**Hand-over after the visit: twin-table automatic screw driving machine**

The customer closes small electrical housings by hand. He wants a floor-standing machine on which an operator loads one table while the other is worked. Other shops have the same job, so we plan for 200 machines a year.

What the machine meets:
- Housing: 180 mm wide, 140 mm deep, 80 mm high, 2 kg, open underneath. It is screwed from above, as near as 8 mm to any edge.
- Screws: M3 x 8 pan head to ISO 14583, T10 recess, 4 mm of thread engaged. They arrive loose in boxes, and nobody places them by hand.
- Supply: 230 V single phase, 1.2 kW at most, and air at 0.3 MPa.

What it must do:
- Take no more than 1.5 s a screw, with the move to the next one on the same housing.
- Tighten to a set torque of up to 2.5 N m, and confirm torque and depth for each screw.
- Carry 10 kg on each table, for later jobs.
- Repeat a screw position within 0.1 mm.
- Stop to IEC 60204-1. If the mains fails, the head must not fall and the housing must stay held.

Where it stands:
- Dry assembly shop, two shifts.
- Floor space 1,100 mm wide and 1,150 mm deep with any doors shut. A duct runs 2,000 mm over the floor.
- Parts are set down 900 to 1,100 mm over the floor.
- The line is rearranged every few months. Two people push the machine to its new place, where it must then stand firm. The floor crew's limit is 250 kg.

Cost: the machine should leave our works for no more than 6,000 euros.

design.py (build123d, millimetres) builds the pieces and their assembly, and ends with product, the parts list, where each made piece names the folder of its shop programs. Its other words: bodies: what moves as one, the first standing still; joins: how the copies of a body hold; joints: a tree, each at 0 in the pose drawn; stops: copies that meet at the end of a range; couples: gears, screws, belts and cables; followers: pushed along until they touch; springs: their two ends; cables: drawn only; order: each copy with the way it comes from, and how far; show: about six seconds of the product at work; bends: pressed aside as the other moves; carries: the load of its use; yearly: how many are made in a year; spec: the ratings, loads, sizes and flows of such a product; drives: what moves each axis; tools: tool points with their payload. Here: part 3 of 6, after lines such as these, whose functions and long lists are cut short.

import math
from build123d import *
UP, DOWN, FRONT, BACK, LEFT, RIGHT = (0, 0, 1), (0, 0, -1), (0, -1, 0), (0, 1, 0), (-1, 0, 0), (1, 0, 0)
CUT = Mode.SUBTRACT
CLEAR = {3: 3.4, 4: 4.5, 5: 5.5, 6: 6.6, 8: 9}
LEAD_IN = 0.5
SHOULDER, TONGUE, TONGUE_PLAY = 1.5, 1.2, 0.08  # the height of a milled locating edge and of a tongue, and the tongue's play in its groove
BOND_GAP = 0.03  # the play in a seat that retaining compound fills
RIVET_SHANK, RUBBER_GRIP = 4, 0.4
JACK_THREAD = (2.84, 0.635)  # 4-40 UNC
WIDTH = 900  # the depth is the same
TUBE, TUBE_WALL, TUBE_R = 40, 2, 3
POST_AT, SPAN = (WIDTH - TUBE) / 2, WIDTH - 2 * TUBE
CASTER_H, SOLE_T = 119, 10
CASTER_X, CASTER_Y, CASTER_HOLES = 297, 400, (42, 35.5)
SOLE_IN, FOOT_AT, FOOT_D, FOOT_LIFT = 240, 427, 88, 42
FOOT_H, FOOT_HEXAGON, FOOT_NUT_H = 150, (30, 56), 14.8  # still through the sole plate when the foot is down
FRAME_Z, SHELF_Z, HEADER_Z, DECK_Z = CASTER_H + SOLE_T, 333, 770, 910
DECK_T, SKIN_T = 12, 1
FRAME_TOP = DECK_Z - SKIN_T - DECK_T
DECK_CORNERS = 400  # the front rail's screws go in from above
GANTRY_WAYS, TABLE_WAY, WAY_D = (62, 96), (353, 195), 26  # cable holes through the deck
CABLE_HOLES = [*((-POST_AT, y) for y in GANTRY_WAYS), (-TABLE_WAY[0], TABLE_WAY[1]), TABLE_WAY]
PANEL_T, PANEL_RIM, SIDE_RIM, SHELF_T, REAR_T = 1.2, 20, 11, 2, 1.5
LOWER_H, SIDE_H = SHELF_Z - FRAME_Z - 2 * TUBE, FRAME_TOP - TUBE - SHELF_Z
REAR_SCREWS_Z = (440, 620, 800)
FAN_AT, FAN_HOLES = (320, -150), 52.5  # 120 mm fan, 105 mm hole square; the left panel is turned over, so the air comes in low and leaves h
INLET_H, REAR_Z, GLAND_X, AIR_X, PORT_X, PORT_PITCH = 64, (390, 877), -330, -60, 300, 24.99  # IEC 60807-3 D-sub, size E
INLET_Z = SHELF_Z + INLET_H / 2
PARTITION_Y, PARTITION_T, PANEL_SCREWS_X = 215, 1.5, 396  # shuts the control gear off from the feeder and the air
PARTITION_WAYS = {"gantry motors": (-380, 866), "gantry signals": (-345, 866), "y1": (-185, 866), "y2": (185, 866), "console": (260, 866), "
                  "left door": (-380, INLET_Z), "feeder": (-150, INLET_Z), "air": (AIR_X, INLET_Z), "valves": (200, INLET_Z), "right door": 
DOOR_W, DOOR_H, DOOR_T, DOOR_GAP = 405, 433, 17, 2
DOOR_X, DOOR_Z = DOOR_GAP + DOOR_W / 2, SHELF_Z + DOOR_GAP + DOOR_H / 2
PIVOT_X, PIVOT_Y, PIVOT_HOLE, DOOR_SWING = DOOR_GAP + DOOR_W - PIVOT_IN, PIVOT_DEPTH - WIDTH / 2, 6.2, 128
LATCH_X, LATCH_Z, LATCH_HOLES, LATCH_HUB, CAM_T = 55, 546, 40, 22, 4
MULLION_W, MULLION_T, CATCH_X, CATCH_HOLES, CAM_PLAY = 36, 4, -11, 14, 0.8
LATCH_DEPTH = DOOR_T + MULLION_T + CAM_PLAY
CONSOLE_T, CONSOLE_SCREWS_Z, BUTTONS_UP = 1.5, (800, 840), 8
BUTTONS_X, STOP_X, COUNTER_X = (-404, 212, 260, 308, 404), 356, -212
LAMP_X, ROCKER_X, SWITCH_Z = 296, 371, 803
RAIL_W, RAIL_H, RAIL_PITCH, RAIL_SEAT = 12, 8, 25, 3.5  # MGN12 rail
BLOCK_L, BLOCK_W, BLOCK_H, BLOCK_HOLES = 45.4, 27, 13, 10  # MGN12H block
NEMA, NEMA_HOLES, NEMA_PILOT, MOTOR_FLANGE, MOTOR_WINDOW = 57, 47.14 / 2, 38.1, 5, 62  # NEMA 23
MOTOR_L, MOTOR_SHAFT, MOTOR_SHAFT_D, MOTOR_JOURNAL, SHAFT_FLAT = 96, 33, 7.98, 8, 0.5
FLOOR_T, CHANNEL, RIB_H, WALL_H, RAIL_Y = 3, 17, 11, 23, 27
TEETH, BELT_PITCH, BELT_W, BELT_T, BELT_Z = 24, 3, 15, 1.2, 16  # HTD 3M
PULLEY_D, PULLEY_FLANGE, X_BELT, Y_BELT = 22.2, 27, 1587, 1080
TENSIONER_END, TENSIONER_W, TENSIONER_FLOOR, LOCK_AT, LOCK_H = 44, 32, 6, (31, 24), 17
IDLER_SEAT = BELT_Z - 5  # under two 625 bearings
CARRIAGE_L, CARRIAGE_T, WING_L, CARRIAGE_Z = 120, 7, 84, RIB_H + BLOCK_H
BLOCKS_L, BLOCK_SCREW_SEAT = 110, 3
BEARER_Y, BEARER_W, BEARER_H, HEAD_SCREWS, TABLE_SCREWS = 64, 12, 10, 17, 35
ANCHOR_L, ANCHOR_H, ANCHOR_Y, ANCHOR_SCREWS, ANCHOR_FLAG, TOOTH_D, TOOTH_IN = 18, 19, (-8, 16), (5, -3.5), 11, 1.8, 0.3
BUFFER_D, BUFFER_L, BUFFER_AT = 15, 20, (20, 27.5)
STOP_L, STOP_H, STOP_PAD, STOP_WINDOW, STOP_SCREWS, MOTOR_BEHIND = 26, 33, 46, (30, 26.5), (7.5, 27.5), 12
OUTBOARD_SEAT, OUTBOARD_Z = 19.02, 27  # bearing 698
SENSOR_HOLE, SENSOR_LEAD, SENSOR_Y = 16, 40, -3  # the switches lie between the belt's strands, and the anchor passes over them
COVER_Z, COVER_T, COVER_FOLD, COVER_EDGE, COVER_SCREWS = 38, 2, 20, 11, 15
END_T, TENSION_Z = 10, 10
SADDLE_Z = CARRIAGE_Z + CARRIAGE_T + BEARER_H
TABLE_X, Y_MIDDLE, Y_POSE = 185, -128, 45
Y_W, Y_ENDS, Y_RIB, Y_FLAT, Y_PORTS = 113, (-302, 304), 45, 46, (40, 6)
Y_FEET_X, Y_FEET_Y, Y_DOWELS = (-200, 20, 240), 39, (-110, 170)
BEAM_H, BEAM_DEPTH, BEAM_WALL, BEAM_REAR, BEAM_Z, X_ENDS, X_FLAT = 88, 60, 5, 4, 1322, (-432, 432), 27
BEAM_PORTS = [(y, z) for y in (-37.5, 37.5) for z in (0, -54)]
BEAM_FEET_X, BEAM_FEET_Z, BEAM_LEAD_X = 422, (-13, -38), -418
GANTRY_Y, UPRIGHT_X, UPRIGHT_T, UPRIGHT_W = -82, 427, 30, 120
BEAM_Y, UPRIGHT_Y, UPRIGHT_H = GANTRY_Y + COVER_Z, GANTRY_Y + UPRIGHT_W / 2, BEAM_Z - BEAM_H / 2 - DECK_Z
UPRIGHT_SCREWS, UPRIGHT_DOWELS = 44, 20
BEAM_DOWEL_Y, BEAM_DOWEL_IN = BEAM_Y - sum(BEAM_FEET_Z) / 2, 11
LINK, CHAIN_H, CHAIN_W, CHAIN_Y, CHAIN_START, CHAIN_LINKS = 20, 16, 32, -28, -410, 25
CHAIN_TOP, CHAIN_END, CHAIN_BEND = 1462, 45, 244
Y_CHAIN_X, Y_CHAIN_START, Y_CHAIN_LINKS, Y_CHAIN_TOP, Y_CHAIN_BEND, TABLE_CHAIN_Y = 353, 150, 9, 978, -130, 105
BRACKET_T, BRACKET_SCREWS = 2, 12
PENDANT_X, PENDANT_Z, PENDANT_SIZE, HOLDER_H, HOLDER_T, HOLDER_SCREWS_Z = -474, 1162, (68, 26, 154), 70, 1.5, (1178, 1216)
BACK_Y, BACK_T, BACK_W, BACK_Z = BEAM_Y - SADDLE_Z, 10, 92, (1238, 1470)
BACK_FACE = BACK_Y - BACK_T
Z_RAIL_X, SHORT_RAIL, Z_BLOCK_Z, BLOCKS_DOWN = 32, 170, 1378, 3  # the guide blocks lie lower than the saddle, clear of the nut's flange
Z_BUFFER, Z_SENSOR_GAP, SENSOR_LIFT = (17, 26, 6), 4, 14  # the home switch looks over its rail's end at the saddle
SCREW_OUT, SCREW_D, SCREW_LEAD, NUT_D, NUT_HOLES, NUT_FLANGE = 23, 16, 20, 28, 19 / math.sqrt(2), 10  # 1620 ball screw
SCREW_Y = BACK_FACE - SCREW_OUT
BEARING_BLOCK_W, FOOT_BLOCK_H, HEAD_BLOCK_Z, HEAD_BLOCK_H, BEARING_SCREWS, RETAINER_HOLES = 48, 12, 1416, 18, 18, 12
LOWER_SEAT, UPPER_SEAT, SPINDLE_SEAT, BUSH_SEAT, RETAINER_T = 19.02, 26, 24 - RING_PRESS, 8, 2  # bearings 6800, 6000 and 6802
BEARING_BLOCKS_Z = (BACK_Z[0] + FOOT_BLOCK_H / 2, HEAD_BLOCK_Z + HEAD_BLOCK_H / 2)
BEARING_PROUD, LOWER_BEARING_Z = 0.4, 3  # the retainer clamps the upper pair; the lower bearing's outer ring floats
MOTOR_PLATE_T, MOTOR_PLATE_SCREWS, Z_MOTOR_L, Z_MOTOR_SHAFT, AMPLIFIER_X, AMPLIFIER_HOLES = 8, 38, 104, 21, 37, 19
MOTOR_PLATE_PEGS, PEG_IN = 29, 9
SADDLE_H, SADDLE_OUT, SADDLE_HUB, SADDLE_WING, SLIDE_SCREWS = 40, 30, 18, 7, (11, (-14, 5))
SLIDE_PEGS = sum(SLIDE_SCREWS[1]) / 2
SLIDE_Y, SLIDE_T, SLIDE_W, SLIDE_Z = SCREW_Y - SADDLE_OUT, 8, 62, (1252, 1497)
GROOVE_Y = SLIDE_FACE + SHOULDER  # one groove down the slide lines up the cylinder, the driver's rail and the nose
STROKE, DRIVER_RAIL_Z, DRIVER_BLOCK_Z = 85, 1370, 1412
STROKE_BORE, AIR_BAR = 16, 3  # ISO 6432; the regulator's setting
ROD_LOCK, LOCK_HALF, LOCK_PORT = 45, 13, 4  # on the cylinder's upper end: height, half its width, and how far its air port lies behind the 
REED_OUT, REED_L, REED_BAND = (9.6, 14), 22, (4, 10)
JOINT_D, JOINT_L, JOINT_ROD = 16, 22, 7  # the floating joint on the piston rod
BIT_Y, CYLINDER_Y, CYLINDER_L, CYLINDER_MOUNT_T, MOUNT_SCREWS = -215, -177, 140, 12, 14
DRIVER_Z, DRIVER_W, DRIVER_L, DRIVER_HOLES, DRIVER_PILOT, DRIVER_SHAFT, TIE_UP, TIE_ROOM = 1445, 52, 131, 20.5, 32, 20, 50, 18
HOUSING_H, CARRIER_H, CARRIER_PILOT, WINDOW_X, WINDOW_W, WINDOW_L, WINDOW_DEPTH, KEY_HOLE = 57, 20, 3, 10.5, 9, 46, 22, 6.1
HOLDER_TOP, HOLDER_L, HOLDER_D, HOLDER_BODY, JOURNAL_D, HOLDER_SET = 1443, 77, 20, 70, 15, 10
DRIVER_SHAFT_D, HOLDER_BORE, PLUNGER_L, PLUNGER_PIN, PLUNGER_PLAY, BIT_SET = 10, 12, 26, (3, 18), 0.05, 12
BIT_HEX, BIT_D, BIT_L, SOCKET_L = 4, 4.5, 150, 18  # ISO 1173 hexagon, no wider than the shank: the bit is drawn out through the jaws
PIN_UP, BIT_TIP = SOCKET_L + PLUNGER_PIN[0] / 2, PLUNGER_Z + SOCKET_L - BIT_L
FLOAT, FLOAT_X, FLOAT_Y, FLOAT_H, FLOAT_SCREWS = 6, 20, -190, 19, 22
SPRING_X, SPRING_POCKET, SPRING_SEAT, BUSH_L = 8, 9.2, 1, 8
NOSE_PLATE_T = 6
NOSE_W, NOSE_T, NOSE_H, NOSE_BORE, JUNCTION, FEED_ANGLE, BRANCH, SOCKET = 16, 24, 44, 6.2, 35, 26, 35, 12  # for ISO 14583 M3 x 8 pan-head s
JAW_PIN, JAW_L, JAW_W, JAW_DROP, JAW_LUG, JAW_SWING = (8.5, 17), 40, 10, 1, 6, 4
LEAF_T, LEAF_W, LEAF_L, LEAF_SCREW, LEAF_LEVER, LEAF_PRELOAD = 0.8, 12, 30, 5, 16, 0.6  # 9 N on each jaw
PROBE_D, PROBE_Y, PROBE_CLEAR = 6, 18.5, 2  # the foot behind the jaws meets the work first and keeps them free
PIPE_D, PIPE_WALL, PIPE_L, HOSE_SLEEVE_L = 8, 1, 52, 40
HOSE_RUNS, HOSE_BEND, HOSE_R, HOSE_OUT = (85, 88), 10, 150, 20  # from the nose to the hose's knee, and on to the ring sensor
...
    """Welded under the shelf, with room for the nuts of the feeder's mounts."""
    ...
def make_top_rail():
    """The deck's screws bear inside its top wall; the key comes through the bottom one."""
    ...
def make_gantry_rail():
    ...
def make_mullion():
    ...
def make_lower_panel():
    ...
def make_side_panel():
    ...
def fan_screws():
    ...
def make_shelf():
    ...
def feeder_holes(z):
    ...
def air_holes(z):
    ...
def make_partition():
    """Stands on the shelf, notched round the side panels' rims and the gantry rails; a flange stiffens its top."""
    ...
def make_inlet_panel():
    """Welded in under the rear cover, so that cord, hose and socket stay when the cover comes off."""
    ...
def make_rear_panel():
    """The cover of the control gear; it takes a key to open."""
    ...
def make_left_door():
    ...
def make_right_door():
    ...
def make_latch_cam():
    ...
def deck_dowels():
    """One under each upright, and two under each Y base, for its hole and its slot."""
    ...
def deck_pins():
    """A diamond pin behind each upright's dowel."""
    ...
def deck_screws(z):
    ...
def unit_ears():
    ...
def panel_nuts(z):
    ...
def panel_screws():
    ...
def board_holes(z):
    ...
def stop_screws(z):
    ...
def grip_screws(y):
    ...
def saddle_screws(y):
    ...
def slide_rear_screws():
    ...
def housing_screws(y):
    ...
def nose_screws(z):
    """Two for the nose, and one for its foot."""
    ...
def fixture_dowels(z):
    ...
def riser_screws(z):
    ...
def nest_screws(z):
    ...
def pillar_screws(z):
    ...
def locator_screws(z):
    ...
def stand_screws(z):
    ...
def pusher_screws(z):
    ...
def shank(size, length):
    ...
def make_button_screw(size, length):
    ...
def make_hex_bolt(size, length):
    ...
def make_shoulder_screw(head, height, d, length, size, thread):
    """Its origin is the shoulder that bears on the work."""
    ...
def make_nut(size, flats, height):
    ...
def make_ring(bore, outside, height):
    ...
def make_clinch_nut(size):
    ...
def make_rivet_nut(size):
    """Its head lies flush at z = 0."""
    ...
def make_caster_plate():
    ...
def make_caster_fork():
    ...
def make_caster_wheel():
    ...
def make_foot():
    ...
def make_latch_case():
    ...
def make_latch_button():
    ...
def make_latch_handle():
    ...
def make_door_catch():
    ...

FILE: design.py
def make_fan_rotor():
    with BuildPart() as part:
        disc(42, 4.1, 21.9)
        with PolarLocations(37, 7):
            with Locations(Pos(0, 0, 13) * Rot(30, 0, 0)):
                Box(35, 24, 1.2)
        disc(4.1, 4, 22, CUT)
    return part.part


def make_grille(t, holes):
    with BuildPart() as part:
        plate(both(60), both(60), (0, t), 5)
        slots(Plane.XY.offset(t), [(0, y) for y in range(-40, 41, 10)], 92, 7, t)
        drill(grid(both(FAN_HOLES), both(FAN_HOLES), 0), DOWN, holes, t)
    return part.part


def make_gland(bore):
    with BuildPart() as part:
        turned([(8, -8), (8, 0), (7.6, 0), (7.6, 5.5), (10.6, 5.5), (10.6, 19), (7.6, 25), (bore / 2, 25), (bore / 2, -8)])
        hexagon(19, 0, 3.5)
        disc(bore, -8, 25, CUT)
    return part.part


def make_air_inlet():
    with BuildPart() as part:
        disc(16, -16, 0)
        hexagon(19, 0, 5)
        disc(14, 5, 16)
        disc(8, -16, 16, CUT)
    return part.part


def make_serial_socket():
    """DE-9 with threaded inserts in its flange."""
    with BuildPart() as part:
        plate(both(15.4), both(6.25), (-5, 0), 1)
        prism(Plane.XY, mirrored([(8.5, 3.95), (7.1, -3.95)]), 6, radius=2)
        block(both(9), both(5), (-11, -5))
        drill(grid(both(PORT_PITCH / 2), 0, 0), UP, JACK_THREAD[0], 5)
    return part.part


def make_jack_post():
    d = JACK_THREAD[0]
    with BuildPart() as part:
        turned([(0, 0), (d / 2, 0), *shank(d, 5.5)])
        hexagon(4.75, 0, 4.8)
        drill([(0, 0, 4.8)], UP, d, 4)
    return part.part


def make_rubber_mount():
    with BuildPart() as part:
        turned([(0, MOUNT_H), (MOUNT_D / 2, MOUNT_H), (MOUNT_D / 2, 0), (2, 0), *shank(4, 8)])
        drill([(0, 0, MOUNT_H)], UP, 4, MOUNT_THREAD)
    return part.part


def make_bush(hole, bore, length, rim):
    r = (hole + RUBBER_GRIP) / 2
    with BuildPart() as part:
        turned([(bore / 2, -length), (r, -length), (r, 0), (r + 1.2 * rim, 0), (r + 0.8 * rim, rim), (bore / 2 + 0.4 * rim, rim), (bore / 2, 0.6 * rim)])
    return part.part


def make_unit(size):
    """A drive, supply or filter: its case, two fixing ears, vents, and a terminal strip along its lower front edge."""
    w, h, d = size
    with BuildPart() as part:
        block(both(w / 2), both(h / 2), (0, d))
        plate(both(w / 2), both(h / 2 + 2 * EAR), (0, 2), 2)
        drill([(0, y, 2) for y in both(h / 2 + EAR)], UP, CLEAR[4], 2)
        slots(Plane.XY.offset(d), [(0, h / 2 - 8 * k) for k in range(1, 5)], w - 12, 3, 2)
        block(both(w / 2 - 2), (-h / 2, 12 - h / 2), (d, d + 12))
        drill([(x, 6 - h / 2, d + 12) for x in range(7 - w // 2, w // 2 - 5, 7)], UP, 4, 2)
    return part.part


def make_din_rail():
    with BuildPart() as part:
        prism(Plane.YZ.offset(-DIN_L / 2), mirrored([(12.5, 1), (12.5, 7.5), (17.5, 7.5), (17.5, 6.5), (13.5, 6.5), (13.5, 0)]), DIN_L)
        drill(grid(DIN_SCREWS, 0, 1), UP, CLEAR[4], 1)
    return part.part


def make_din_unit(size, poles):
    """Clips on the rail; its terminals lie on the shoulders above and below."""
    w, h, d = size
    half = [(h / 2 - 14, d), (h / 2 - 14, d - 18), (h / 2, d - 18), (h / 2, 3), (16.9, 3), (16.9, 6.5), (17.5, 6.5), (17.5, 7.5)]
    with BuildPart() as part:
        prism(Plane.YZ.offset(-w / 2), mirrored(half), w)
        drill(grid([(k - (poles - 1) / 2) * w / poles for k in range(poles)], both(h / 2 - 7), d - 18), UP, 4, 4)
    return part.part


def make_feeder():
    """Base, vibrator, straight track, and the separator block with its cylinder and hose outlet."""
    with BuildPart() as part:
        plate(both(FEEDER_HOLES[0] + 12), both(FEEDER_HOLES[1] + 12), (0, 3), 8)
        drill(grid(both(FEEDER_HOLES[0]), both(FEEDER_HOLES[1]), 3), UP, CLEAR[4], 3)
        boss([BOWL_AT], DOWN, 160, BOWL_AT[2] - 3)
        drill([BOWL_AT], UP, 8, 16)
        block((70, 130), (-20, 70), (3, 150))
        block((60, 140), (10, 100), (150, 182))
        block((-20, 60), (91, 100), (165, 180))
        block((84, 116), (-50, 10), (152, 180))
        boss([(100, 100, 166)], BACK, 14, 14)
        drill([(100, 114, 166)], BACK, 8, 12)
        boss(grid(72, (30, 50), 182), UP, 10, 12)
    return part.part


def make_feeder_bowl():
    with BuildPart() as part:
        turned([(CLEAR[8] / 2, 0), (78, 0), (90, 40), (90, 70), (87, 70), (87, 56), (79, 56), (79, 38), (71, 38), (71, 20), (63, 20), (63, 5), (8, 14), (8, BOWL_HUB), (CLEAR[8] / 2, BOWL_HUB)])
    return part.part


def valve_port(station):
    """The height of a station's tube ports."""
    return 59 + (CHECK_H if station in CHECKED else 0)


def make_valves():
    stations = [(k - 2.5) * VALVE_PITCH for k in range(6)]
    with BuildPart() as part:
        plate(both(VALVE_HOLES + 7), both(20), (0, 3), 3)
        drill(grid(both(VALVE_HOLES), 0, 3), UP, CLEAR[4], 3)
        block(both(64), both(28), (0, 22))
        for k, x in enumerate(stations):  # bit and blast have one coil; clamps and pushers have two
            block(both(9, x), (-28 if k < 2 else -71, 55), (22, 49))
            if k in CHECKED:
                block(both(9, x), (-26, 10), (49, 49 + CHECK_H))
                boss([(x, -26, 64)], FRONT, 6, 5)  # hand release
            boss(grid(x, (-16, 0), valve_port(k) - 10), UP, 10, 10)
            drill(grid(x, (-16, 0), valve_port(k)), UP, 4, 8)
        drill([(-64, 12, 12)], LEFT, 8, 10)
    return part.part


def make_regulator():
    """The shut-off and exhaust valve with its knob, then the filter regulator with its bowl and pressure switch, on one bracket."""
    with BuildPart() as part:
        plate(both(REGULATOR_HOLES + 8), both(15), (0, 3), 3)
        drill(grid(both(REGULATOR_HOLES), 0, 3), UP, CLEAR[4], 3)
        block(both(40), (20, 23), (0, 130))
        block(both(40), (0, 23), (0, 3))
        block(both(40), both(20), (90, 130))
        boss([(-20, 0, 130)], UP, 30, 22)
        boss([(20, 0, 130)], UP, 30, 40)
        boss([(20, 0, 90)], DOWN, 36, 70)
        block((5, 35), (-45, -20), (95, 125))
        drill([(-40, 0, 110)], LEFT, 8, 10)
        drill([(40, 0, 110)], RIGHT, 8, 10)
        drill([(40, 12, 122)], RIGHT, 4, 8)  # for the rod lock
    return part.part


# Bought units for the axes

def rail_section(play):
    half = RAIL_W / 2 + play
    return mirrored([(half, RAIL_H + play), (half, 7 + play), (half - 1, 6), (half, 5 - play), (half, 0)])


def make_rail(length):
    holes = grid(rail_holes(length), 0, RAIL_H)
    with BuildPart() as part:
        prism(Plane.YZ.offset(-length / 2), rail_section(0), length)
        drill(holes, UP, 3.5, RAIL_H)
        drill(holes, UP, 6, RAIL_H - RAIL_SEAT)
    return part.part


def make_guide_block():
    with BuildPart() as part:
        block(both(BLOCK_L / 2), both(BLOCK_W / 2), (3, BLOCK_H - 0.5))
        block(both(16.2), both(BLOCK_W / 2), (3, BLOCK_H))
        prism(Plane.YZ.offset(-BLOCK_L / 2), rail_section(0.03), BLOCK_L, CUT)
        drill(grid(both(BLOCK_HOLES), both(BLOCK_HOLES), BLOCK_H), UP, 3, 4)
    return part.part


def make_motor(w, length, holes, pilot, shaft):
    """Its face is on z = 0; the corners behind the flange are free for the screws, and the encoder closes the back."""
    half, relief = w / 2, holes - 4.5
    with BuildPart() as part:
        plate(both(half), both(half), (-length, 0), 3)
        for x, y, _ in grid((-1, 1), (-1, 1), 0):
            block((x * relief, x * half), (y * relief, y * half), (-length, -MOTOR_FLANGE), CUT)
        drill(grid(both(holes), both(holes), 0), UP, CLEAR[4], MOTOR_FLANGE)
        disc(pilot - 0.05, 0, 1.6)
        disc(shaft + 0.05, -20.05, 1.6, CUT)
        block((-half - 6, -half), both(10), (4 - length, 20 - length))  # keyed socket
    return part.part


def make_motor_shaft(d, length, journal=0):
    """The flat stops short of a journal at its end."""
    with BuildPart() as part:
        turned([(0, length), (d / 2 - LEAD_IN, length), (d / 2, length - LEAD_IN), (d / 2, -20), (0, -20)])
        block(both(d), (-d, SHAFT_FLAT - d / 2), (6, length - journal), CUT)
    return part.part


def toothed_wheel():
    half = BELT_W / 2 + 0.5
    with BuildSketch(Plane.XY.offset(-half)) as outline:
        Circle(PULLEY_D / 2)
        with PolarLocations(PULLEY_D / 2 - TOOTH_IN, TEETH, 7.5):
            Circle(TOOTH_D / 2, mode=CUT)
    extrude(outline.sketch, 2 * half)
    for z in (-half - 1.5, half):
        disc(PULLEY_FLANGE - 0.4, z, z + 1.5)


def make_pulley():
    with BuildPart() as part:
        toothed_wheel()
        disc(8, -BELT_W, BELT_W, CUT)
        drill([(0, -PULLEY_D / 2, 0)], FRONT, 4, PULLEY_D / 2)
    return part.part


def make_idler():
    with BuildPart() as part:
        toothed_wheel()
        disc(13, -BELT_W, BELT_W, CUT)
        disc(16 + BOND_GAP, IDLER_SEAT - BELT_Z, BELT_W, CUT)  # seat for two 625 bearings
    return part.part


def make_belt(length):
    centres = (length - TEETH * BELT_PITCH) / 2
    with BuildPart() as part:
        with BuildSketch():
            with Locations((-centres / 2, 0)):
                SlotCenterToCenter(centres, PULLEY_D + 2 * BELT_T)
                SlotCenterToCenter(centres, PULLEY_D, mode=CUT)
        extrude(amount=BELT_W / 2, both=True)
    return part.part


def make_buffer():
    with BuildPart() as part:
        turned([(0, BUFFER_L), (BUFFER_D / 2 - 0.5, BUFFER_L), (BUFFER_D / 2, BUFFER_L - 0.5), (BUFFER_D / 2, 0), (2, 0), *shank(4, 8)])
    return part.part


def make_sensor():
    """It looks out at the origin's end: the head's along -x, the others along z."""
    with BuildPart() as part:
        plate((0, 27), both(6), (0, 7), 1)
        drill([(SENSOR_HOLE, 0, 7)], UP, CLEAR[3], 7)
    return part.part


def make_chain(links):
    """The first link is the fixing link, open above its screws."""
    with BuildPart() as part:
        block((0, links * LINK), both(CHAIN_W / 2), (0, CHAIN_H))
        block((0, links * LINK), both(CHAIN_W / 2 - 2.5), (2, CHAIN_H - 2), CUT)
        block((0, LINK), both(CHAIN_W / 2 - 2.5), (2, CHAIN_H), CUT)
        with Locations(*[(k * LINK, 0, CHAIN_H) for k in range(1, links)]):
            Box(11, CHAIN_W - 5, CHAIN_H, align=(Align.MIN, Align.CENTER, Align.MAX), mode=CUT)
            Box(1.2, CHAIN_W, 10, mode=CUT)
        drill(CHAIN_HOLES, DOWN, CLEAR[3], 2)
    return part.part


def make_pendant():
    w, d, h = PENDANT_SIZE
    with BuildPart() as part:
        block(both(w / 2), (0, h - 10), (-d, 0))
        fillet(part.edges().filter_by(lambda e: e.center().Y < h - 11), 4)
        block((-25, 12), (78, 125), (-1, 0), CUT)
    return part.part


def make_pendant_cap():
    w, d, h = PENDANT_SIZE
    with BuildPart() as part:
        block(both(w / 2), (h - 10, h), (-d, 0))
        fillet(part.edges().filter_by(lambda e: e.center().Y > h - 9), 4)
        slots(Plane.XY, [(-12, h + 1)], 34, 14, d)
    return part.part


def make_pendant_keys():
    with BuildPart() as part:
        plate((-25, 8), (12, 46), (0, 0.3), 2)
        for x, y, _ in grid((-17, 0), (20, 38), 0):
            plate(both(6, x), both(6, y), (0.3, 1.2), 2.5)
    return part.part


def make_pendant_button():
    with BuildPart() as part:
        turned([(0, 0), (6.5, 0), (6.5, 1), (5, 1.6), (0, 1.8)])
    return part.part


def make_ball_screw():
    """z = 0 is the shoulder under the upper bearings."""
    foot = BACK_Z[0] + LOWER_BEARING_Z + 5 - HEAD_BLOCK_Z - 2
    with BuildPart() as part:
        turned([(0, 38), (3.5, 38), (4, 37.5), (4, 25), (5, 24.5), (5, 0), (6.5, 0), (6.5, -3), (SCREW_D / 2, -4), (SCREW_D / 2, foot + 6), (6.2, foot + 5), (6.2, foot), (5.005, foot), (5.005, foot - 5.5), (4.5, foot - 6), (0, foot - 6)])
    return part.part


def make_ball_nut():
    with BuildPart() as part:
        disc(48, 0, NUT_FLANGE)
        block(both(24), both(20), (0, NUT_FLANGE), Mode.INTERSECT)
        disc(NUT_D - 0.04, -40, 0)
        disc(SCREW_D + 0.06, -40, NUT_FLANGE, CUT)
        drill(grid(both(NUT_HOLES), both(NUT_HOLES), NUT_FLANGE), UP, CLEAR[5], NUT_FLANGE)
    return part.part


def make_coupling():
    with BuildPart() as part:
        disc(25, 0, 28)
        disc(8, 0, 28, CUT)
        for z, side in ((11, 1), (16, -1)):
            block(both(13), (-side * 6, side * 13), (z, z + 1), CUT)
        for z in ((0, 11), (17, 28)):
            block(both(0.5), (0, 13 if z[0] == 0 else -13), z, CUT)
    return part.part


def make_amplifier():
    with BuildPart() as part:
        plate(both(5.5), both(AMPLIFIER_HOLES + 4), (0, 3), 1)
        block(both(5.5), both(15), (0, 52))
        drill(grid(0, both(AMPLIFIER_HOLES), 3), UP, CLEAR[3], 3)
        drill(grid(0, -15, (14, 24, 34, 44)), FRONT, 6, 1)
    return part.part


def make_cylinder():
    with BuildPart() as part:
        disc(17.3, 0, CYLINDER_L)
        plate(both(9.5), both(9.5), (0, 20), 5)
        plate(both(9.5), both(9.5), (CYLINDER_L - 28, CYLINDER_L - 8), 5)
        plate(both(LOCK_HALF), (-9.5, 2 * LOCK_HALF - 9.5), (CYLINDER_L, CYLINDER_L + ROD_LOCK), 3)  # the rod lock
        disc(16, -CYLINDER_MOUNT_T, 0)
        disc(6.05, -CYLINDER_MOUNT_T, CYLINDER_L + ROD_LOCK, CUT)
        drill([(-LOCK_HALF, LOCK_PORT, CYLINDER_L + ROD_LOCK / 2)], LEFT, 4, 8)
        disc(STROKE_BORE + 0.05, 16, 26 + STROKE, CUT)
        drill(grid(-9.5, 0, (10, CYLINDER_L - 19)), LEFT, 5, 4.5)
    return part.part


def make_cylinder_rod():
    """With its piston, and the sleeve on the tail that sets the stroke."""
    stop = CYLINDER_L + ROD_LOCK + STROKE
    with BuildPart() as part:
        disc(6, ROD_END, stop)
        disc(STROKE_BORE, 16 + STROKE, 26 + STROKE)
        turned([(0, stop), (7, stop), (7, stop + 62), (4, stop + 72), (0, stop + 72)])
    return part.part


def make_floating_joint():
    """Lets the rod stand half a millimetre and some degrees off the housing; its ball is left out"""
    with BuildPart() as part:
        turned([(0, JOINT_L - 8), (JOINT_D / 2, JOINT_L - 8), (JOINT_D / 2, 0), (3, 0), *shank(6, 10)])
        hexagon(10, JOINT_L - 8, JOINT_L)
        drill([(0, 0, JOINT_L)], UP, 6, JOINT_ROD + 1)
    return part.part


def make_depth_switch():
    """Its band, at the lead's end, slides along the barrel to set it. The reed lies at the origin's height, and reaches over the cylinder's head."""
    with BuildPart() as part:
        block(REED_OUT, both(3), both(REED_L / 2))
        block((8, REED_OUT[0]), both(3), REED_BAND)
        disc(18.3, *REED_BAND)
        disc(17.3, *REED_BAND, CUT)
    return part.part


def make_speed_valve():
    with BuildPart() as part:
        turned([(0, 28), (2.5, 28), (2.5, 18), (3.5, 18), (3.5, 14), (5, 14), (5, 0), (2.5, 0), (2.5, -3.5), (0, -3.5)])
        boss([(0, 0, 8)], BACK, 9, 16)
        drill([(0, 16, 8)], BACK, 4, 8)
    return part.part

def make_cable_tie():
    """Round the motor and the spare length of its leads."""
    half = DRIVER_W / 2
    with BuildPart() as part:
        plate((-half - TIE_ROOM - 0.8, half + 0.8), both(half + 0.8), (0, 3), 3.8)
        plate((-half - TIE_ROOM, half), both(half), (0, 3), 3, CUT)
    return part.part


def make_bit():
    with BuildPart() as part:
        turned([(0, 0), (BIT_D / 2, 0), (BIT_D / 2, 6 - BIT_L), (1.37, 3 - BIT_L), (1.37, -BIT_L), (0, -BIT_L)])
        with PolarLocations(BIT_HEX / 2 + 1, 6, 30):
            Box(2, BIT_HEX, 2 * (SOCKET_L + 4), mode=CUT)
        with Locations((0, 0, -BIT_L)), PolarLocations(1.5, 6):  # ISO 10664 size 10
            Cylinder(0.52, 5.6, mode=CUT)
    return part.part


def make_hose_end():
    """The stretch of the feed hose that goes with the nose and carries the ring sensor. The hose is one length"""
    turn = math.radians(HOSE_BEND)
    knee, way, lead = Vector(0, 0, HOSE_RUNS[0]), Vector(math.sin(turn), 0, math.cos(turn)), HOSE_R * math.tan(turn / 2)
    with BuildPart() as part:
        with BuildLine() as path:
            Line((0, 0, PIPE_L), (0, 0, HOSE_RUNS[0] - lead))
            bend = TangentArc(path.line @ 1, knee + way * lead, tangent=UP)
            Line(bend @ 1, knee + way * (HOSE_RUNS[1] + HOSE_OUT))
        with BuildSketch(Plane.XY.offset(PIPE_L)):
            Circle(PIPE_D / 2)
            Circle(PIPE_D / 2 - PIPE_WALL, mode=CUT)
        sweep(path=path.line)
    return part.part


def make_ring_sensor():
    with BuildPart() as part:
        plate((-24, 12), both(10), both(17), 4)
        disc(PIPE_D, -17, 17, CUT)
    return part.part


def make_hose_clip(d, eye):
    r = d / 2 + CLIP_T
    with BuildPart() as part:
        block(both(5), (-eye, 5), (0, CLIP_T))
        boss([(-5, -eye, r - 0.1)], RIGHT, 2 * r - 0.2, 10)
        boss([(-5, -eye, r + 0.1)], RIGHT, d, 10, CUT)
        disc(CLEAR[4], 0, CLIP_T, CUT)
    return part.part


def make_swing_clamp():
    half = CLAMP_W / 2
    with BuildPart() as part:
        block(both(half), both(half), (0, CLAMP_H))
        chamfer(part.edges().filter_by(Axis.Z), 2.5)
        turned([(0, CLAMP_H), (CLAMP_NECK / 2, CLAMP_H), (CLAMP_NECK / 2, CLAMP_H + 22), (CLAMP_NECK / 2 - 3, CLAMP_H + 26), (0, CLAMP_H + 26)])
        disc(12.05, 52 - CLAMP_DROP, CLAMP_H + 26, CUT)
        for y in both(half):  # grooves for the reed switches
            block(both(2), both(3, y), (0, CLAMP_H), CUT)
        drill(grid(both(CLAMP_HOLES), both(CLAMP_HOLES), 0), DOWN, 4, 13)
        drill(grid(half, 0, CLAMP_PORTS), RIGHT, 5, 5)
    return part.part


def make_clamp_rod():
    with BuildPart() as part:
        disc(12, 52 - CLAMP_ROD, ARM_GROOVE[1])
        for side in (-1, 1):
            block(both(6), (side * (ARM_GROOVE[0] / 2 - 0.03), side * 6), (0, ARM_GROOVE[1]), CUT)
        drill([(0, 0, ARM_GROOVE[1])], UP, 6, 15)
    return part.part


def make_clamp_pad():
    with BuildPart() as part:
        turned([(0, ARM_H - 1), (3, ARM_H - 1), (3, -7), (6.5, -7), (6.5, -18), (5, -22), (0, -22)])
    return part.part


def make_pusher():
    w, d, h = PUSHER
    with BuildPart() as part:
        plate(both(w / 2), both(d / 2), (0, h), 1.5)
        boss([(0, -10, h / 2)], BACK, 12.05, 5 + PUSHER_STROKE, CUT)
        boss([(0, 0, h / 2)], BACK, 6.05, d / 2, CUT)
        drill(pusher_screws(h), UP, CLEAR[3], h)
        drill(grid(w / 2, (-10, 2), h / 2), RIGHT, 5, 4.5)
    return part.part


def make_pusher_rod():
    with BuildPart() as part:
        turned([(0, -10), (6, -10), (6, -5), (3, -5), (3, PAD_SEAT), (2, PAD_SEAT), (2, PAD_SEAT + 8), (0, PAD_SEAT + 8)])
    return part.part


# Where each piece's copies stand
PLACES = {
    # Cabinet
    "Sole plate": [Pos(CASTER_X, -CASTER_Y, CASTER_H), Pos(-CASTER_X, CASTER_Y, CASTER_H) * Rot(0, 0, 180), Pos(-CASTER_X, -CASTER_Y, FRAME_Z) * Rot(0, 180, 0), Pos(CASTER_X, CASTER_Y, FRAME_Z) * Rot(180, 0, 0)],
    "Front post": facing(grid(both(POST_AT), -POST_AT, FRAME_Z)),
    "Rear post": facing(grid(both(POST_AT), POST_AT, FRAME_Z)),
    "Frame rail": on(SIDES, [Pos(0, -POST_AT, FRAME_Z + TUBE / 2)]) + on(SIDES[1:], [Pos(0, -POST_AT, SHELF_Z - TUBE / 2)]),
    "Door rail": [Pos(0, -POST_AT, SHELF_Z - TUBE / 2), Pos(0, -POST_AT, HEADER_Z + TUBE / 2) * Rot(0, 180, 0)],
    "Front rail": [Pos(0, -POST_AT, FRAME_TOP - TUBE / 2)],
    "Top rail": [Pos(0, POST_AT, FRAME_TOP - TUBE / 2)],
    "Gantry rail": [Pos(x, 0, FRAME_TOP - TUBE / 2) * Rot(0, 0, 90) for x in both(POST_AT)],
    "Mullion": [MULLION],
    "Lower panel": on(SIDES, [upright_frame(0, -WIDTH / 2, FRAME_Z + TUBE + LOWER_H / 2)]),
    "Side panel": WALLS,
    "Shelf": facing(grid(0, 0, (FRAME_Z + TUBE, SHELF_Z))),
    "Shelf nut": facing(feeder_holes(SHELF_Z - SHELF_T) + air_holes(SHELF_Z - SHELF_T), DOWN),
    "Shelf rail": [Pos(x, 0, SHELF_Z - SHELF_T - TUBE / 2) * Rot(0, 0, 90) for x in both(FEEDER_HOLES[0], FEEDER_AT[0])],
    "Partition": [PARTITION],
    "Partition nut": facing(grid(both(PANEL_SCREWS_X), PARTITION_Y, REAR_SCREWS_Z), FRONT),
    "Partition bush": facing([(x, PARTITION_Y + PARTITION_T, z) for x, z in PARTITION_WAYS.values()], BACK),
    "Inlet panel": [INLETS],
    "Post nut": facing(grid(both(POST_AT), WIDTH / 2, REAR_SCREWS_Z), BACK),
    "Rear panel": [REAR],
    "Rear panel screw": facing(grid(both(POST_AT), WIDTH / 2 + REAR_T, REAR_SCREWS_Z), BACK),
    "Caster plate": CASTERS,
    "Caster fork": FORKS,
    "Caster wheel": WHEELS,
    "Caster bolt": on(CASTERS, facing(grid(both(CASTER_HOLES[0]), both(CASTER_HOLES[1]), -4), DOWN)),
    "Foot": FEET,
    "Foot nut": facing(grid(both(FOOT_AT), both(FOOT_AT), CASTER_H), DOWN),
    "Left door": [upright_frame(-DOOR_X, -WIDTH / 2, DOOR_Z) * Rot(0, 0, 180)],
    "Right door": [upright_frame(DOOR_X, -WIDTH / 2, DOOR_Z)],
    "Hinge nut": PIVOTS,
    "Hinge washer": on(PIVOTS, [Pos(0, 0, DOOR_GAP / 2)]) + PIVOTS[::2],
    "Hinge pin": PIVOTS,
    "Latch case": [LATCH],
    "Latch button": [LATCH],
    "Latch handle": [LATCH * Pos(0, LATCH_HUB, 0)],
    "Latch screw": on([LATCH], facing(grid(0, both(LATCH_HOLES), -PANEL_T), DOWN)),
    "Latch cam": [LATCH * Pos(0, LATCH_HUB, -LATCH_DEPTH)],
    "Cam screw": on([LATCH], facing([(0, LATCH_HUB, -LATCH_DEPTH - CAM_T - 0.8)], DOWN)),
    "Cam washer": on([LATCH], facing([(0, LATCH_HUB, -LATCH_DEPTH - CAM_T)], DOWN)),
    "Door catch": [MULLION * Pos(CATCH_X, 0, 0)],
    "Catch screw": on([MULLION], facing(grid(CATCH_X, both(CATCH_HOLES), -MULLION_T), DOWN)),
    "Deck": [Pos(0, 0, DECK_Z - SKIN_T)],
    "Deck skin": [Pos(0, 0, DECK_Z)],
    "Deck screw": facing(deck_screws(FRAME_TOP - TUBE_WALL), DOWN),
    "Deck nut": facing(grid(both(DECK_CORNERS) + both(TABLE_X), -POST_AT, FRAME_TOP)),
    "Corner screw": facing(grid(both(DECK_CORNERS), -POST_AT, DECK_Z)),
    "Deck front screw": facing(grid(both(TABLE_X), -POST_AT, DECK_Z - SKIN_T)),
    "Deck dowel": facing([(x, y, FRAME_TOP) for x, y, _ in deck_dowels()]),
    "Deck pin": facing([(x, y, FRAME_TOP) for x, y, _ in deck_pins()]),
    "Grommet": facing([(x, y, DECK_Z) for x, y in CABLE_HOLES]) + facing(grid(-POST_AT, GANTRY_WAYS, FRAME_TOP - TUBE), DOWN),
    # Console
    "Console": [CONSOLE_AT],
    "Left cheek": [Pos(-WIDTH / 2, 0, 0) * CONSOLE_AT],
    "Right cheek": [Pos(WIDTH / 2, 0, 0) * CONSOLE_AT],
    "Clinch nut": facing(grid(both(POST_AT), -WIDTH / 2 - CONSOLE_T, CONSOLE_SCREWS_Z), FRONT),
    "Console screw": facing(grid(both(POST_AT), TUBE_WALL - WIDTH / 2, CONSOLE_SCREWS_Z), BACK),
    "Push button": on([SLOPE], facing(grid(BUTTONS_X, 0, 0))),
    "Power lamp": [APRON * Pos(LAMP_X, 0, 0)],
    "Button nut": on([SLOPE], facing(grid(BUTTONS_X, 0, -CONSOLE_T), DOWN)) + on([APRON], facing([(LAMP_X, 0, -CONSOLE_T)], DOWN)),
    "Stop button": [SLOPE * Pos(STOP_X, 0, 0)],
    "Stop button nut": on([SLOPE], facing([(STOP_X, 0, -CONSOLE_T)], DOWN)),
    "Rocker case": [APRON * Pos(ROCKER_X, 0, 0)],
    "Rocker": [APRON * Pos(ROCKER_X, 0, 0)],
    "Counter": [SLOPE * Pos(COUNTER_X, 0, 0)],
    "Counter digits": [SLOPE * Pos(COUNTER_X, 0, 2)],
    "Counter screen": [SLOPE * Pos(COUNTER_X, 0, 2)],
    # Electrics and air
    "Electrical panel": [PANEL],
    "Panel nut": on([PANEL], facing(panel_nuts(-SHELF_T), DOWN)),
    "Panel screw": on([PANEL], facing(panel_screws())),
    "Stepper drive": [PANEL * Pos(*at) for at in STEPPER_DRIVES],
    "Servo drive": [PANEL * Pos(*SERVO_DRIVE_AT)],
    "Motor supply": [PANEL * Pos(*SUPPLY_48_AT)],
    "Control supply": [PANEL * Pos(*SUPPLY_24_AT)],
    "Mains filter": [PANEL * Pos(*FILTER_AT)],
    "Unit screw": on([PANEL], facing([(x, y, 2) for x, y, _ in unit_ears()])),
    "DIN rail": [PANEL * Pos(*DIN_AT)],
    "DIN rail screw": on([PANEL * Pos(*DIN_AT)], facing(grid(DIN_SCREWS, 0, 1))),
    "Breaker": [PANEL * Pos(BREAKER_X, DIN_AT[1])],
    "Contactor": [PANEL * Pos(x, DIN_AT[1]) for x in CONTACTORS_X],
    "Safety relay": [PANEL * Pos(RELAY_X, DIN_AT[1])],
    "Terminal row": [PANEL * Pos(TERMINALS_X, DIN_AT[1])],
    "Earth stud": EARTHS,
    "Earth nut": on(LUGS[:-1], [Pos(0, 0, 1.3)]),
    "Earth screw": [DECK_EARTH * Pos(0, 0, 1.3)],
    "Earth washer": on(LUGS, [Pos(0, 0, 0.8)]),
    "Earth lug": LUGS,
    "Standoff": on([PANEL], facing(board_holes(-SHELF_T))),
    "Controller board": [PANEL * Pos(*BOARD_AT, STANDOFF)],
    "Board screw": on([PANEL], facing(board_holes(STANDOFF + BOARD_T))),
    "Fan frame": [VENTS[1]],
    "Fan rotor": [VENTS[1]],
    "Fan guard": [VENTS[1] * Pos(0, 0, 25)],
    "Guard screw": on([VENTS[1]], facing(grid(both(FAN_HOLES), both(FAN_HOLES), 28))),
    "Air filter": [VENTS[0]],
    "Fan screw": on(WALLS, facing(fan_screws())),
    "Mains gland": facing([(GLAND_X, WIDTH / 2, INLET_Z)], BACK),
    "Air inlet": facing([(AIR_X, WIDTH / 2, INLET_Z)], BACK),
    "Inlet nut": facing(grid((GLAND_X, AIR_X), WIDTH / 2 - PANEL_T, INLET_Z), FRONT),
    "Serial socket": [PORT],
    "Socket screw": on([PORT], facing(grid(both(PORT_PITCH / 2), 0, PANEL_T))),
    "Feeder mount": facing(feeder_holes(SHELF_Z)),
    "Feeder": [Pos(*FEEDER_AT, FEEDER_Z)],
    "Feeder bowl": [Pos(*FEEDER_AT, FEEDER_Z) * Pos(*BOWL_AT)],
    "Bowl screw": [Pos(*FEEDER_AT, FEEDER_Z + BOWL_HUB) * Pos(*BOWL_AT)],
    "Valves": [Pos(*VALVES_AT, SHELF_Z)],
    "Regulator": [Pos(*REGULATOR_AT, SHELF_Z)],
    "Shelf screw": facing(feeder_holes(FEEDER_Z + 3) + air_holes(SHELF_Z + 3)),
    # Gantry and belt units
    "Left upright": [Pos(-UPRIGHT_X, UPRIGHT_Y, DECK_Z)],
    "Right upright": [Pos(UPRIGHT_X, UPRIGHT_Y, DECK_Z)],
    "Upright screw": facing(grid(both(POST_AT), both(UPRIGHT_SCREWS, UPRIGHT_Y), FRAME_TOP - TUBE_WALL), DOWN),
    "Beam": [X_UNIT],
    "Beam screw": on([X_UNIT], facing(grid(both(BEAM_FEET_X), BEAM_WALL - BEAM_H / 2, BEAM_FEET_Z), BACK)),
    "Beam dowel": [Pos(-BEAM_FEET_X, BEAM_DOWEL_Y, DECK_Z + UPRIGHT_H - BEAM_DOWEL_IN)],
    "Beam pin": [Pos(BEAM_FEET_X, BEAM_DOWEL_Y, DECK_Z + UPRIGHT_H - BEAM_DOWEL_IN) * Rot(0, 0, 90)],
    "Y base": Y_UNITS,
    "Y base screw": on(Y_UNITS, facing(grid(Y_FEET_X, both(Y_FEET_Y), FRAME_TOP - DECK_Z), DOWN)),
    "X rail": on([X_UNIT], facing(grid(0, both(RAIL_Y), RIB_H))),
    "Y rail": on(Y_UNITS, facing(grid(0, both(RAIL_Y), RIB_H))),
    "X rail screw": on([X_UNIT], facing(grid(rail_holes(X_RAIL), both(RAIL_Y), RIB_H + RAIL_SEAT))),
    "Y rail screw": on(Y_UNITS, facing(grid(rail_holes(Y_RAIL), both(RAIL_Y), RIB_H + RAIL_SEAT))),
    "Guide block": on(CARRIAGES, facing(grid(both(BLOCK_X), both(RAIL_Y), RIB_H))),
    "End stop": END_STOPS,
    "End stop screw": on(END_STOPS, facing(stop_screws(STOP_H - 4.5))),
    "Buffer": on(END_STOPS, facing(grid(0, both(BUFFER_AT[0]), BUFFER_AT[1]), LEFT)),
    "Home sensor": HOME_SENSORS,
    "Home sensor screw": on(HOME_SENSORS, [Pos(SENSOR_HOLE, 0, 7)]),
    "Limit sensor": LIMIT_SENSORS,
    "Limit sensor screw": on(LIMIT_SENSORS, [Pos(SENSOR_HOLE, 0, 7)]),
    "Lead bush": LEAD_HOLES,
    "Beam bush": on([X_UNIT], facing([(BEAM_LEAD_X, 0, -BEAM_DEPTH)], DOWN)),
    "Belt motor": [MOTORS[0], *on(MOTORS[1:], [Rot(0, 0, 180)])],
    "Belt motor shaft": MOTORS,
    "Belt motor screw": on(MOTORS, facing(grid(both(NEMA_HOLES), both(NEMA_HOLES), -MOTOR_FLANGE), DOWN)),
    "Pulley": on(MOTORS, [Pos(0, 0, BELT_Z)]),
    "Pulley screw": on(MOTORS, facing([(0, SHAFT_FLAT - MOTOR_SHAFT_D / 2 - 5, BELT_Z)], FRONT)),
    "Outboard bearing inner ring": on(MOTORS, [Pos(0, 0, OUTBOARD_Z)]),
    "Outboard bearing outer ring": on(MOTORS, [Pos(0, 0, OUTBOARD_Z)]),
    "Tensioner": IDLERS,
    "Tensioner screw": on(IDLERS, facing(grid(LOCK_AT[0], both(LOCK_AT[1]), LOCK_H))),
    "Tension screw": on([PLATES_X[1], *PLATES_Y[1::2]], facing([(END_T - 5.5, 0, TENSION_Z)], RIGHT)),
    "Idler": on(IDLERS, [Pos(0, 0, BELT_Z)]),
    "Idler bearing inner ring": on(IDLERS, facing(grid(0, 0, (IDLER_SEAT, BELT_Z)))),
    "Idler bearing outer ring": on(IDLERS, facing(grid(0, 0, (IDLER_SEAT, BELT_Z)))),
    "Idler screw": on(IDLERS, [Pos(0, 0, BELT_Z + 5)]),
    "X belt": [IDLERS[0] * Pos(0, 0, BELT_Z)],
    "Y belt": on(IDLERS[1:], [Pos(0, 0, BELT_Z)]),
    "Belt anchor": on(CARRIAGES, [Pos(0, 0, CARRIAGE_Z)]),
    "Grip screw": on(CARRIAGES, on([Pos(0, 0, CARRIAGE_Z)], facing(grip_screws(ANCHOR_Y[1]), BACK))),
    "Carriage": on(CARRIAGES, [Pos(0, 0, CARRIAGE_Z)]),
    "Block screw": on(CARRIAGES, facing([(x, y, CARRIAGE_Z + BLOCK_SCREW_SEAT) for x, y in BLOCK_SCREWS])),
    "Anchor screw": on(CARRIAGES, facing(grid(both(ANCHOR_SCREWS[0]), ANCHOR_SCREWS[1], CARRIAGE_Z + CARRIAGE_T))),
    "Beam end": PLATES_X,
    "Y front plate": PLATES_Y[::2],
    "Y rear plate": PLATES_Y[1::2],
    "Beam end screw": on(PLATES_X, facing([(END_T - 4.5, y, z) for y, z in BEAM_PORTS], RIGHT)),
    "Y plate screw": on(PLATES_Y, facing(grid(END_T - 4.5, both(Y_PORTS[0]), Y_PORTS[1]), RIGHT)),
    "Beam cover": [X_UNIT * Pos(0, 0, COVER_Z)],
    "Y cover": on(Y_UNITS, [Pos(sum(Y_ENDS) / 2, 0, COVER_Z)]),
    "Cover screw": on(PLATES_X + PLATES_Y, facing(grid(END_T / 2, both(COVER_SCREWS), COVER_Z))),
    "X chain": [X_CHAIN],
    "Y chain": Y_CHAINS,
    "Chain end": CHAIN_ENDS,
    "Chain screw": on([X_CHAIN, *Y_CHAINS], facing([(x, y, 2) for x, y, _ in CHAIN_HOLES])),
    "Chain nut": on(CHAIN_ENDS, facing([(x, y, -BRACKET_T) for x, y, _ in CHAIN_HOLES], DOWN)),
    "Chain end screw": on(CHAIN_ENDS, facing([(x, y, 2) for x, y, _ in CHAIN_HOLES])),
    "Pendant holder": [Pos(UPRIGHT_T / 2 - UPRIGHT_X, GANTRY_Y, PENDANT_Z)],
    "Pendant pocket": [Pos(PENDANT_X, GANTRY_Y - HOLDER_T, PENDANT_Z)],
    "Holder screw": facing(grid(-UPRIGHT_X, GANTRY_Y - HOLDER_T, HOLDER_SCREWS_Z), FRONT),
    "Pendant": [PENDANT],
    "Pendant cap": [PENDANT],
    "Pendant screen": [PENDANT * Pos(0, 0, -1)],
    "Pendant keys": [PENDANT],
    "Pendant button": [PENDANT * Pos(-12, 59)],
    # Z unit
    "Head bearer": on([X_UNIT], facing(grid(0, both(BEARER_Y), SADDLE_Z - BEARER_H))),
    "Back plate": [X_UNIT * Pos(0, 0, SADDLE_Z)],
    "Back plate screw": on([X_UNIT], facing(grid(both(HEAD_SCREWS), both(BEARER_Y), CARRIAGE_Z), DOWN)),
    "Head dowel": on([X_UNIT], facing(grid(0, both(BEARER_Y), SADDLE_Z + BACK_T - SHOULDER), DOWN)),
    "Short rail": SHORT_RAILS,
    "Short rail screw": on(SHORT_RAILS, facing(grid(rail_holes(SHORT_RAIL), 0, RAIL_SEAT))),
    "Z block": [on_head(x, BACK_FACE, Z_BLOCK_Z - BLOCKS_DOWN) for x in both(Z_RAIL_X)],
    "Z buffer": facing(grid(0, SCREW_Y, (BACK_Z[0] + FOOT_BLOCK_H, HEAD_BLOCK_Z - Z_BUFFER[2]))),
    "Head sensor": [HEAD_SENSOR],
    "Head spacer": [HEAD_SENSOR * Pos(SENSOR_HOLE, 0, -SENSOR_LIFT)],
    "Head sensor screw": [HEAD_SENSOR * Pos(SENSOR_HOLE, 0, 7)],
    "Lower bearing block": [Pos(0, SCREW_Y, BACK_Z[0])],
    "Upper bearing block": [Pos(0, SCREW_Y, HEAD_BLOCK_Z)],
    "Bearing block screw": facing([(x, BACK_Y, z) for z in BEARING_BLOCKS_Z for x in both(BEARING_SCREWS)], BACK),
    "Lower bearing inner ring": [Pos(0, SCREW_Y, BACK_Z[0] + LOWER_BEARING_Z)],
    "Lower bearing outer ring": [Pos(0, SCREW_Y, BACK_Z[0] + LOWER_BEARING_Z)],
    "Upper bearing inner ring": facing(grid(0, SCREW_Y, (HEAD_BLOCK_TOP - 16, HEAD_BLOCK_TOP - 8))),
    "Upper bearing outer ring": facing(grid(0, SCREW_Y, (HEAD_BLOCK_TOP - 16, HEAD_BLOCK_TOP - 8))),
    "Bearing retainer": [Pos(0, SCREW_Y, HEAD_BLOCK_TOP)],
    "Retainer screw": facing(grid(both(RETAINER_HOLES), both(RETAINER_HOLES, SCREW_Y), HEAD_BLOCK_TOP + RETAINER_T)),
    "Ball screw": [Pos(0, SCREW_Y, HEAD_BLOCK_TOP - 16)],
    "Ball nut": [Pos(0, SCREW_Y, Z_BLOCK_Z + SADDLE_H / 2)],
    "Ball nut screw": facing(grid(both(NUT_HOLES), both(NUT_HOLES, SCREW_Y), Z_BLOCK_Z + SADDLE_H / 2 + NUT_FLANGE)),
    "Bearing spacer": [Pos(0, SCREW_Y, HEAD_BLOCK_TOP)],
    "Lock nut": [Pos(0, SCREW_Y, HEAD_BLOCK_TOP + 2)],
    "Coupling": [Pos(0, SCREW_Y, HEAD_BLOCK_TOP + 9)],
    "Motor plate": [Pos(0, SCREW_Y, BACK_Z[1])],
    "Motor plate screw": facing(grid(both(MOTOR_PLATE_SCREWS), BACK_Y - BACK_T / 2, Z_MOTOR_Z)),
    "Motor plate dowel": facing(grid(both(MOTOR_PLATE_PEGS), BACK_Y - BACK_T / 2, BACK_Z[1] - PEG_IN)),
    "Z motor": [Pos(0, SCREW_Y, Z_MOTOR_Z) * Rot(180, 0, 0)],
    "Z motor shaft": [Pos(0, SCREW_Y, Z_MOTOR_Z) * Rot(180, 0, 0)],
    "Z motor screw": facing(grid(both(NEMA_HOLES), both(NEMA_HOLES, SCREW_Y), Z_MOTOR_Z + MOTOR_FLANGE)),
    "Amplifier": [Pos(AMPLIFIER_X, SCREW_Y - 3, Z_MOTOR_Z)],
    "Amplifier screw": facing(grid(AMPLIFIER_X, both(AMPLIFIER_HOLES, SCREW_Y - 3), Z_MOTOR_Z + 3)),
    "Head chain bracket": [Pos(0, BACK_Y, CHAIN_TOP)],
    "Head bracket screw": facing(grid(both(BRACKET_SCREWS), BACK_Y + BRACKET_T, CHAIN_SCREWS_Z), BACK),
    "Hose clip": [CLIP, UPRIGHT_CLIP],
    "Clip screw": on([CLIP, UPRIGHT_CLIP], [Pos(0, 0, CLIP_T)]),
    "Z saddle": [Pos(0, SCREW_Y, Z_BLOCK_Z)],
    "Saddle screw": on([Pos(0, SCREW_Y, Z_BLOCK_Z)], facing(saddle_screws(SCREW_OUT - BLOCK_H - SADDLE_WING), FRONT)),
    "Z slide": [SLIDE],
    "Slide screw": on([SLIDE], facing(grid(both(SLIDE_SCREWS[0]), SLIDE_SCREWS[1], SLIDE_T))),
    "Slide dowel": on([SLIDE], facing(grid(both(SLIDE_SCREWS[0]), SLIDE_PEGS, -PEG_IN))),
    "Slide rear screw": on([SLIDE], facing(slide_rear_screws(), DOWN)),
    "Lead clip": LEAD_CLIPS,
    "Lead clip screw": on(LEAD_CLIPS, [Pos(0, 0, CLIP_T)]),
    # Driver and nose
    "Cylinder mount": [Pos(0, CYLINDER_Y, SLIDE_Z[1])],
    "Cylinder": [Pos(0, CYLINDER_Y, SLIDE_Z[1])],
    "Cylinder rod": [Pos(0, CYLINDER_Y, SLIDE_Z[1])],
    "Depth switch": [DEPTH_SWITCH],
    "Top switch": [TOP_SWITCH],
    "Rod nut": [Pos(0, CYLINDER_Y, DRIVER_Z + JOINT_L)],
    "Floating joint": [Pos(0, CYLINDER_Y, DRIVER_Z)],
    "Cylinder valve": CYLINDER_VALVES,
    "Driver block": [on_head(0, GROOVE_Y, DRIVER_BLOCK_Z)],
    "Driver housing": [DRIVER],
    "Housing screw": on([DRIVER], facing(housing_screws(GROOVE_Y - BLOCK_H - BIT_Y - 22), FRONT)),
    "Spindle carrier": [DRIVER * Pos(0, 0, -HOUSING_H)],
    "Carrier screw": on([DRIVER], facing(grid(both(DRIVER_HOLES), both(DRIVER_HOLES), 4.5 - HOUSING_H - CARRIER_H), DOWN)),
    "Spindle bearing inner ring": [DRIVER * Pos(0, 0, -HOUSING_H - CARRIER_H)],
    "Spindle bearing outer ring": [DRIVER * Pos(0, 0, -HOUSING_H - CARRIER_H)],
    "Driver motor": [DRIVER * Rot(180, 0, 0)],
    "Driver shaft": [DRIVER * Rot(0, 180, 0)],
    "Driver screw": on([DRIVER], facing(grid(both(DRIVER_HOLES), both(DRIVER_HOLES), MOTOR_FLANGE))),
    "Cable tie": [DRIVER * Pos(0, 0, TIE_UP)],
    "Bit holder": [Pos(0, BIT_Y, HOLDER_TOP)],
    "Holder set screw": facing([(0, BIT_Y - DRIVER_SHAFT_D / 2 + SHAFT_FLAT - 5, HOLDER_TOP - HOLDER_SET)], FRONT),
    "Cushion spring": [CUSHION_AT],
    "Plunger": [PLUNGER],
    "Plunger pin": on([PLUNGER], facing([(-PLUNGER_PIN[1] / 2, 0, PIN_UP)], RIGHT)),
    "Bit screw": on([PLUNGER], facing([(0, -BIT_HEX / 2 - 3, BIT_SET)], FRONT)),
    "Bit": [PLUNGER * Pos(0, 0, SOCKET_L)],
    "Float block": [Pos(0, FLOAT_Y, SLIDE_Z[0])],
    "Float bush": facing(grid(both(FLOAT_X), FLOAT_Y, (SLIDE_Z[0], SLIDE_Z[0] + FLOAT_H - BUSH_L))),
    "Float rod": FLOATS,
    "Float spring": SPRINGS,
    "Nose plate": [NOSE],
    "Bit guide": [NOSE * Pos(0, 0, NOSE_PLATE_T)],
    "Nose": [NOSE],

    "Nose foot": [NOSE * Pos(0, PROBE_Y, 0)],
    "Nose screw": on([NOSE], facing(nose_screws(NOSE_PLATE_T))),
    "Jaw": on(JAWS, [Pos(0, 0, -NOSE_H - JAW_DROP)]),
    "Jaw pin": on([NOSE], facing(grid(-NOSE_W / 2, both(JAW_PIN[0])[::-1], -JAW_PIN[1]), RIGHT)),
    "Jaw spring": LEAVES,
    "Jaw spring screw": on(LEAVES, [Pos(0, 0, LEAF_T)]),
    "Feed pipe": [PIPE],
    "Hose sleeve": [PIPE * Pos(0, 0, PIPE_L - HOSE_SLEEVE_L / 2)],
    "Hose end": [PIPE],
    "Ring sensor": [RING],
    # Tables and fixtures
    "Table bearer": on(TABLES, [Pos(x, 0, -BEARER_H) * Rot(0, 0, 90) for x in both(BEARER_Y)]),
    "Table": TABLES,
    "Table screw": on(TABLES, facing(grid(both(BEARER_Y), both(TABLE_SCREWS, TABLE_AHEAD), TABLE_T))),
    "Bearer screw": on(TABLES, facing(grid(both(BEARER_Y), both(BEARER_ENDS), TABLE_T))),
    "Table dowel": on(TABLES, facing(fixture_dowels(0)[:1])),
    "Table pin": on(TABLES, [Pos(*FIXTURE_DOWELS) * Rot(0, 0, -math.degrees(math.atan2(*FIXTURE_DOWELS)))]),
    "Table chain bracket": TABLE_BRACKETS,
    "Table bracket screw": on(TABLE_BRACKETS, facing(grid(BRACKET_T, both(BRACKET_SCREWS), TABLE_Z + TABLE_T / 2 - Y_CHAIN_TOP), RIGHT)),
    "Fixture plate": FIXTURES,
    "Fixture screw": on(FIXTURES, facing(grid(both(FIXTURE_SCREWS[0]), both(FIXTURE_SCREWS[1]), 0))),
    "Clamp riser": RISERS,
    "Swing clamp": CLAMPS,
    "Clamp rod": ARMS,
    "Riser screw": on(FIXTURES, facing(riser_screws(-FIXTURE_T), DOWN)),
    "Clamp arm": ARMS,
    "Arm screw": on(ARMS, [Pos(0, 0, ARM_H)]),
    "Clamp pad": on(ARMS, [Pos(0, -ARM_REACH, -CLAMP_RESERVE)]),
    "Pad nut": on(ARMS, facing([(0, -ARM_REACH, 0)], DOWN)),
    "Clamp valve": CLAMP_VALVES,
    "Locating post": on(FIXTURES, [Pos(-POST_X, CLAMP_AT[1], 0)]),
    "Sprung post": on(FIXTURES, [Pos(POST_X, CLAMP_AT[1], 0)]),
    "Ball plunger": on(FIXTURES, facing([(POST_X - POST_D / 2, CLAMP_AT[1], BALL_Z)], LEFT)),
    "Front nest": on(FIXTURES, [Pos(*FRONT_NEST_AT)]),
    "Rear nest": on(FIXTURES, [Pos(*REAR_NEST_AT)]),
    "Nest screw": on(FIXTURES, facing(nest_screws(-FIXTURE_T), DOWN)),
    "Stop tower": TOWERS,
    "Pillar screw": on(FIXTURES, facing(pillar_screws(-FIXTURE_T), DOWN)),
    "Stop finger": on(TOWERS, [Pos(0, 0, TOWER[2])]),
    "Finger screw": on(TOWERS, facing(grid(both(TOWER_SCREWS), 0, TOWER[2] + FINGER_T))),
    "Part sensor": PART_SENSORS,
    "Part sensor screw": on(PART_SENSORS, [Pos(SENSOR_HOLE, 0, 7)]),
    "Locator spacer": on(FIXTURES, facing(locator_screws(0))),
    "Side locator": on(FIXTURES, [Pos(*LOCATOR_AT, SPACER_H)]),
    "Locator screw": on(FIXTURES, facing(locator_screws(SPACER_H + LOCATOR_T))),
    "Pusher stand": on(FIXTURES, [Pos(*PUSHER_AT)]),
    "Stand screw": on(FIXTURES, facing(stand_screws(STAND_FOOT))),
    "Pusher": PUSHERS,
    "Pusher rod": PUSHER_RODS,
    "Pusher screw": on(PUSHERS, facing(pusher_screws(PUSHER[2]))),
    "Pusher pad": on(PUSHER_RODS, [Pos(0, 0, PAD_SEAT)]),
    "Pusher valve": PUSHER_VALVES,
}


def placed(name, piece):
    return [place * piece for place in PLACES[name]]


if __name__ == "__main__":
    assembly = Compound(children=[
        *placed("Sole plate", make_sole_plate()),  # Sole plate
        *placed("Front post", make_front_post()),  # Front post
        *placed("Rear post", make_rear_post()),  # Rear post
        *placed("Frame rail", make_frame_rail()),  # Frame rail
        *placed("Door rail", make_door_rail()),  # Door rail
        *placed("Front rail", make_front_rail()),  # Front rail
        *placed("Top rail", make_top_rail()),  # Top rail
        *placed("Gantry rail", make_gantry_rail()),  # Gantry rail
        *placed("Mullion", make_mullion()),  # Mullion
        *placed("Lower panel", make_lower_panel()),  # Lower panel
        *placed("Side panel", make_side_panel()),  # Side panel
        *placed("Shelf", make_shelf()),  # Shelf
        *placed("Shelf nut", make_clinch_nut(4)),  # Shelf nut
        *placed("Shelf rail", make_shelf_rail()),  # Shelf rail
        *placed("Partition", make_partition()),  # Partition
        *placed("Partition nut", make_clinch_nut(4)),  # Partition nut
        *placed("Partition bush", make_bush(WAY_D, 22, 15, 2.5)),  # Partition bush
        *placed("Inlet panel", make_inlet_panel()),  # Inlet panel
        *placed("Post nut", make_rivet_nut(4)),  # Post nut
        *placed("Rear panel", make_rear_panel()),  # Rear panel
        *placed("Rear panel screw", make_button_screw(4, 12)),  # Rear panel screw
        *placed("Caster plate", make_caster_plate()),  # Caster plate
        *placed("Caster fork", make_caster_fork()),  # Caster fork
        *placed("Caster wheel", make_caster_wheel()),  # Caster wheel
        *placed("Caster bolt", make_hex_bolt(8, 12)),  # Caster bolt
        *placed("Foot", make_foot()),  # Foot
        *placed("Foot nut", make_nut(16, 24, FOOT_NUT_H)),  # Foot nut
        *placed("Left door", make_left_door()),  # Left door
        *placed("Right door", make_right_door()),  # Right door
        *placed("Hinge nut", make_rivet_nut(5)),  # Hinge nut
        *placed("Hinge washer", make_ring(PIVOT_HOLE, 12, DOOR_GAP / 2)),  # Hinge washer
        *placed("Hinge pin", make_shoulder_screw(10, 4.5, 5.97, 10, 5, 9.5)),  # Hinge pin
        *placed("Latch case", make_latch_case()),  # Latch case
        *placed("Latch button", make_latch_button()),  # Latch button
        *placed("Latch handle", make_latch_handle()),  # Latch handle
        *placed("Latch screw", make_button_screw(3, 5)),  # Latch screw
        *placed("Latch cam", make_latch_cam()),  # Latch cam
        *placed("Cam screw", make_button_screw(4, 8)),  # Cam screw
        *placed("Cam washer", make_ring(4.3, 9, 0.8)),  # Cam washer
        *placed("Door catch", make_door_catch()),  # Door catch
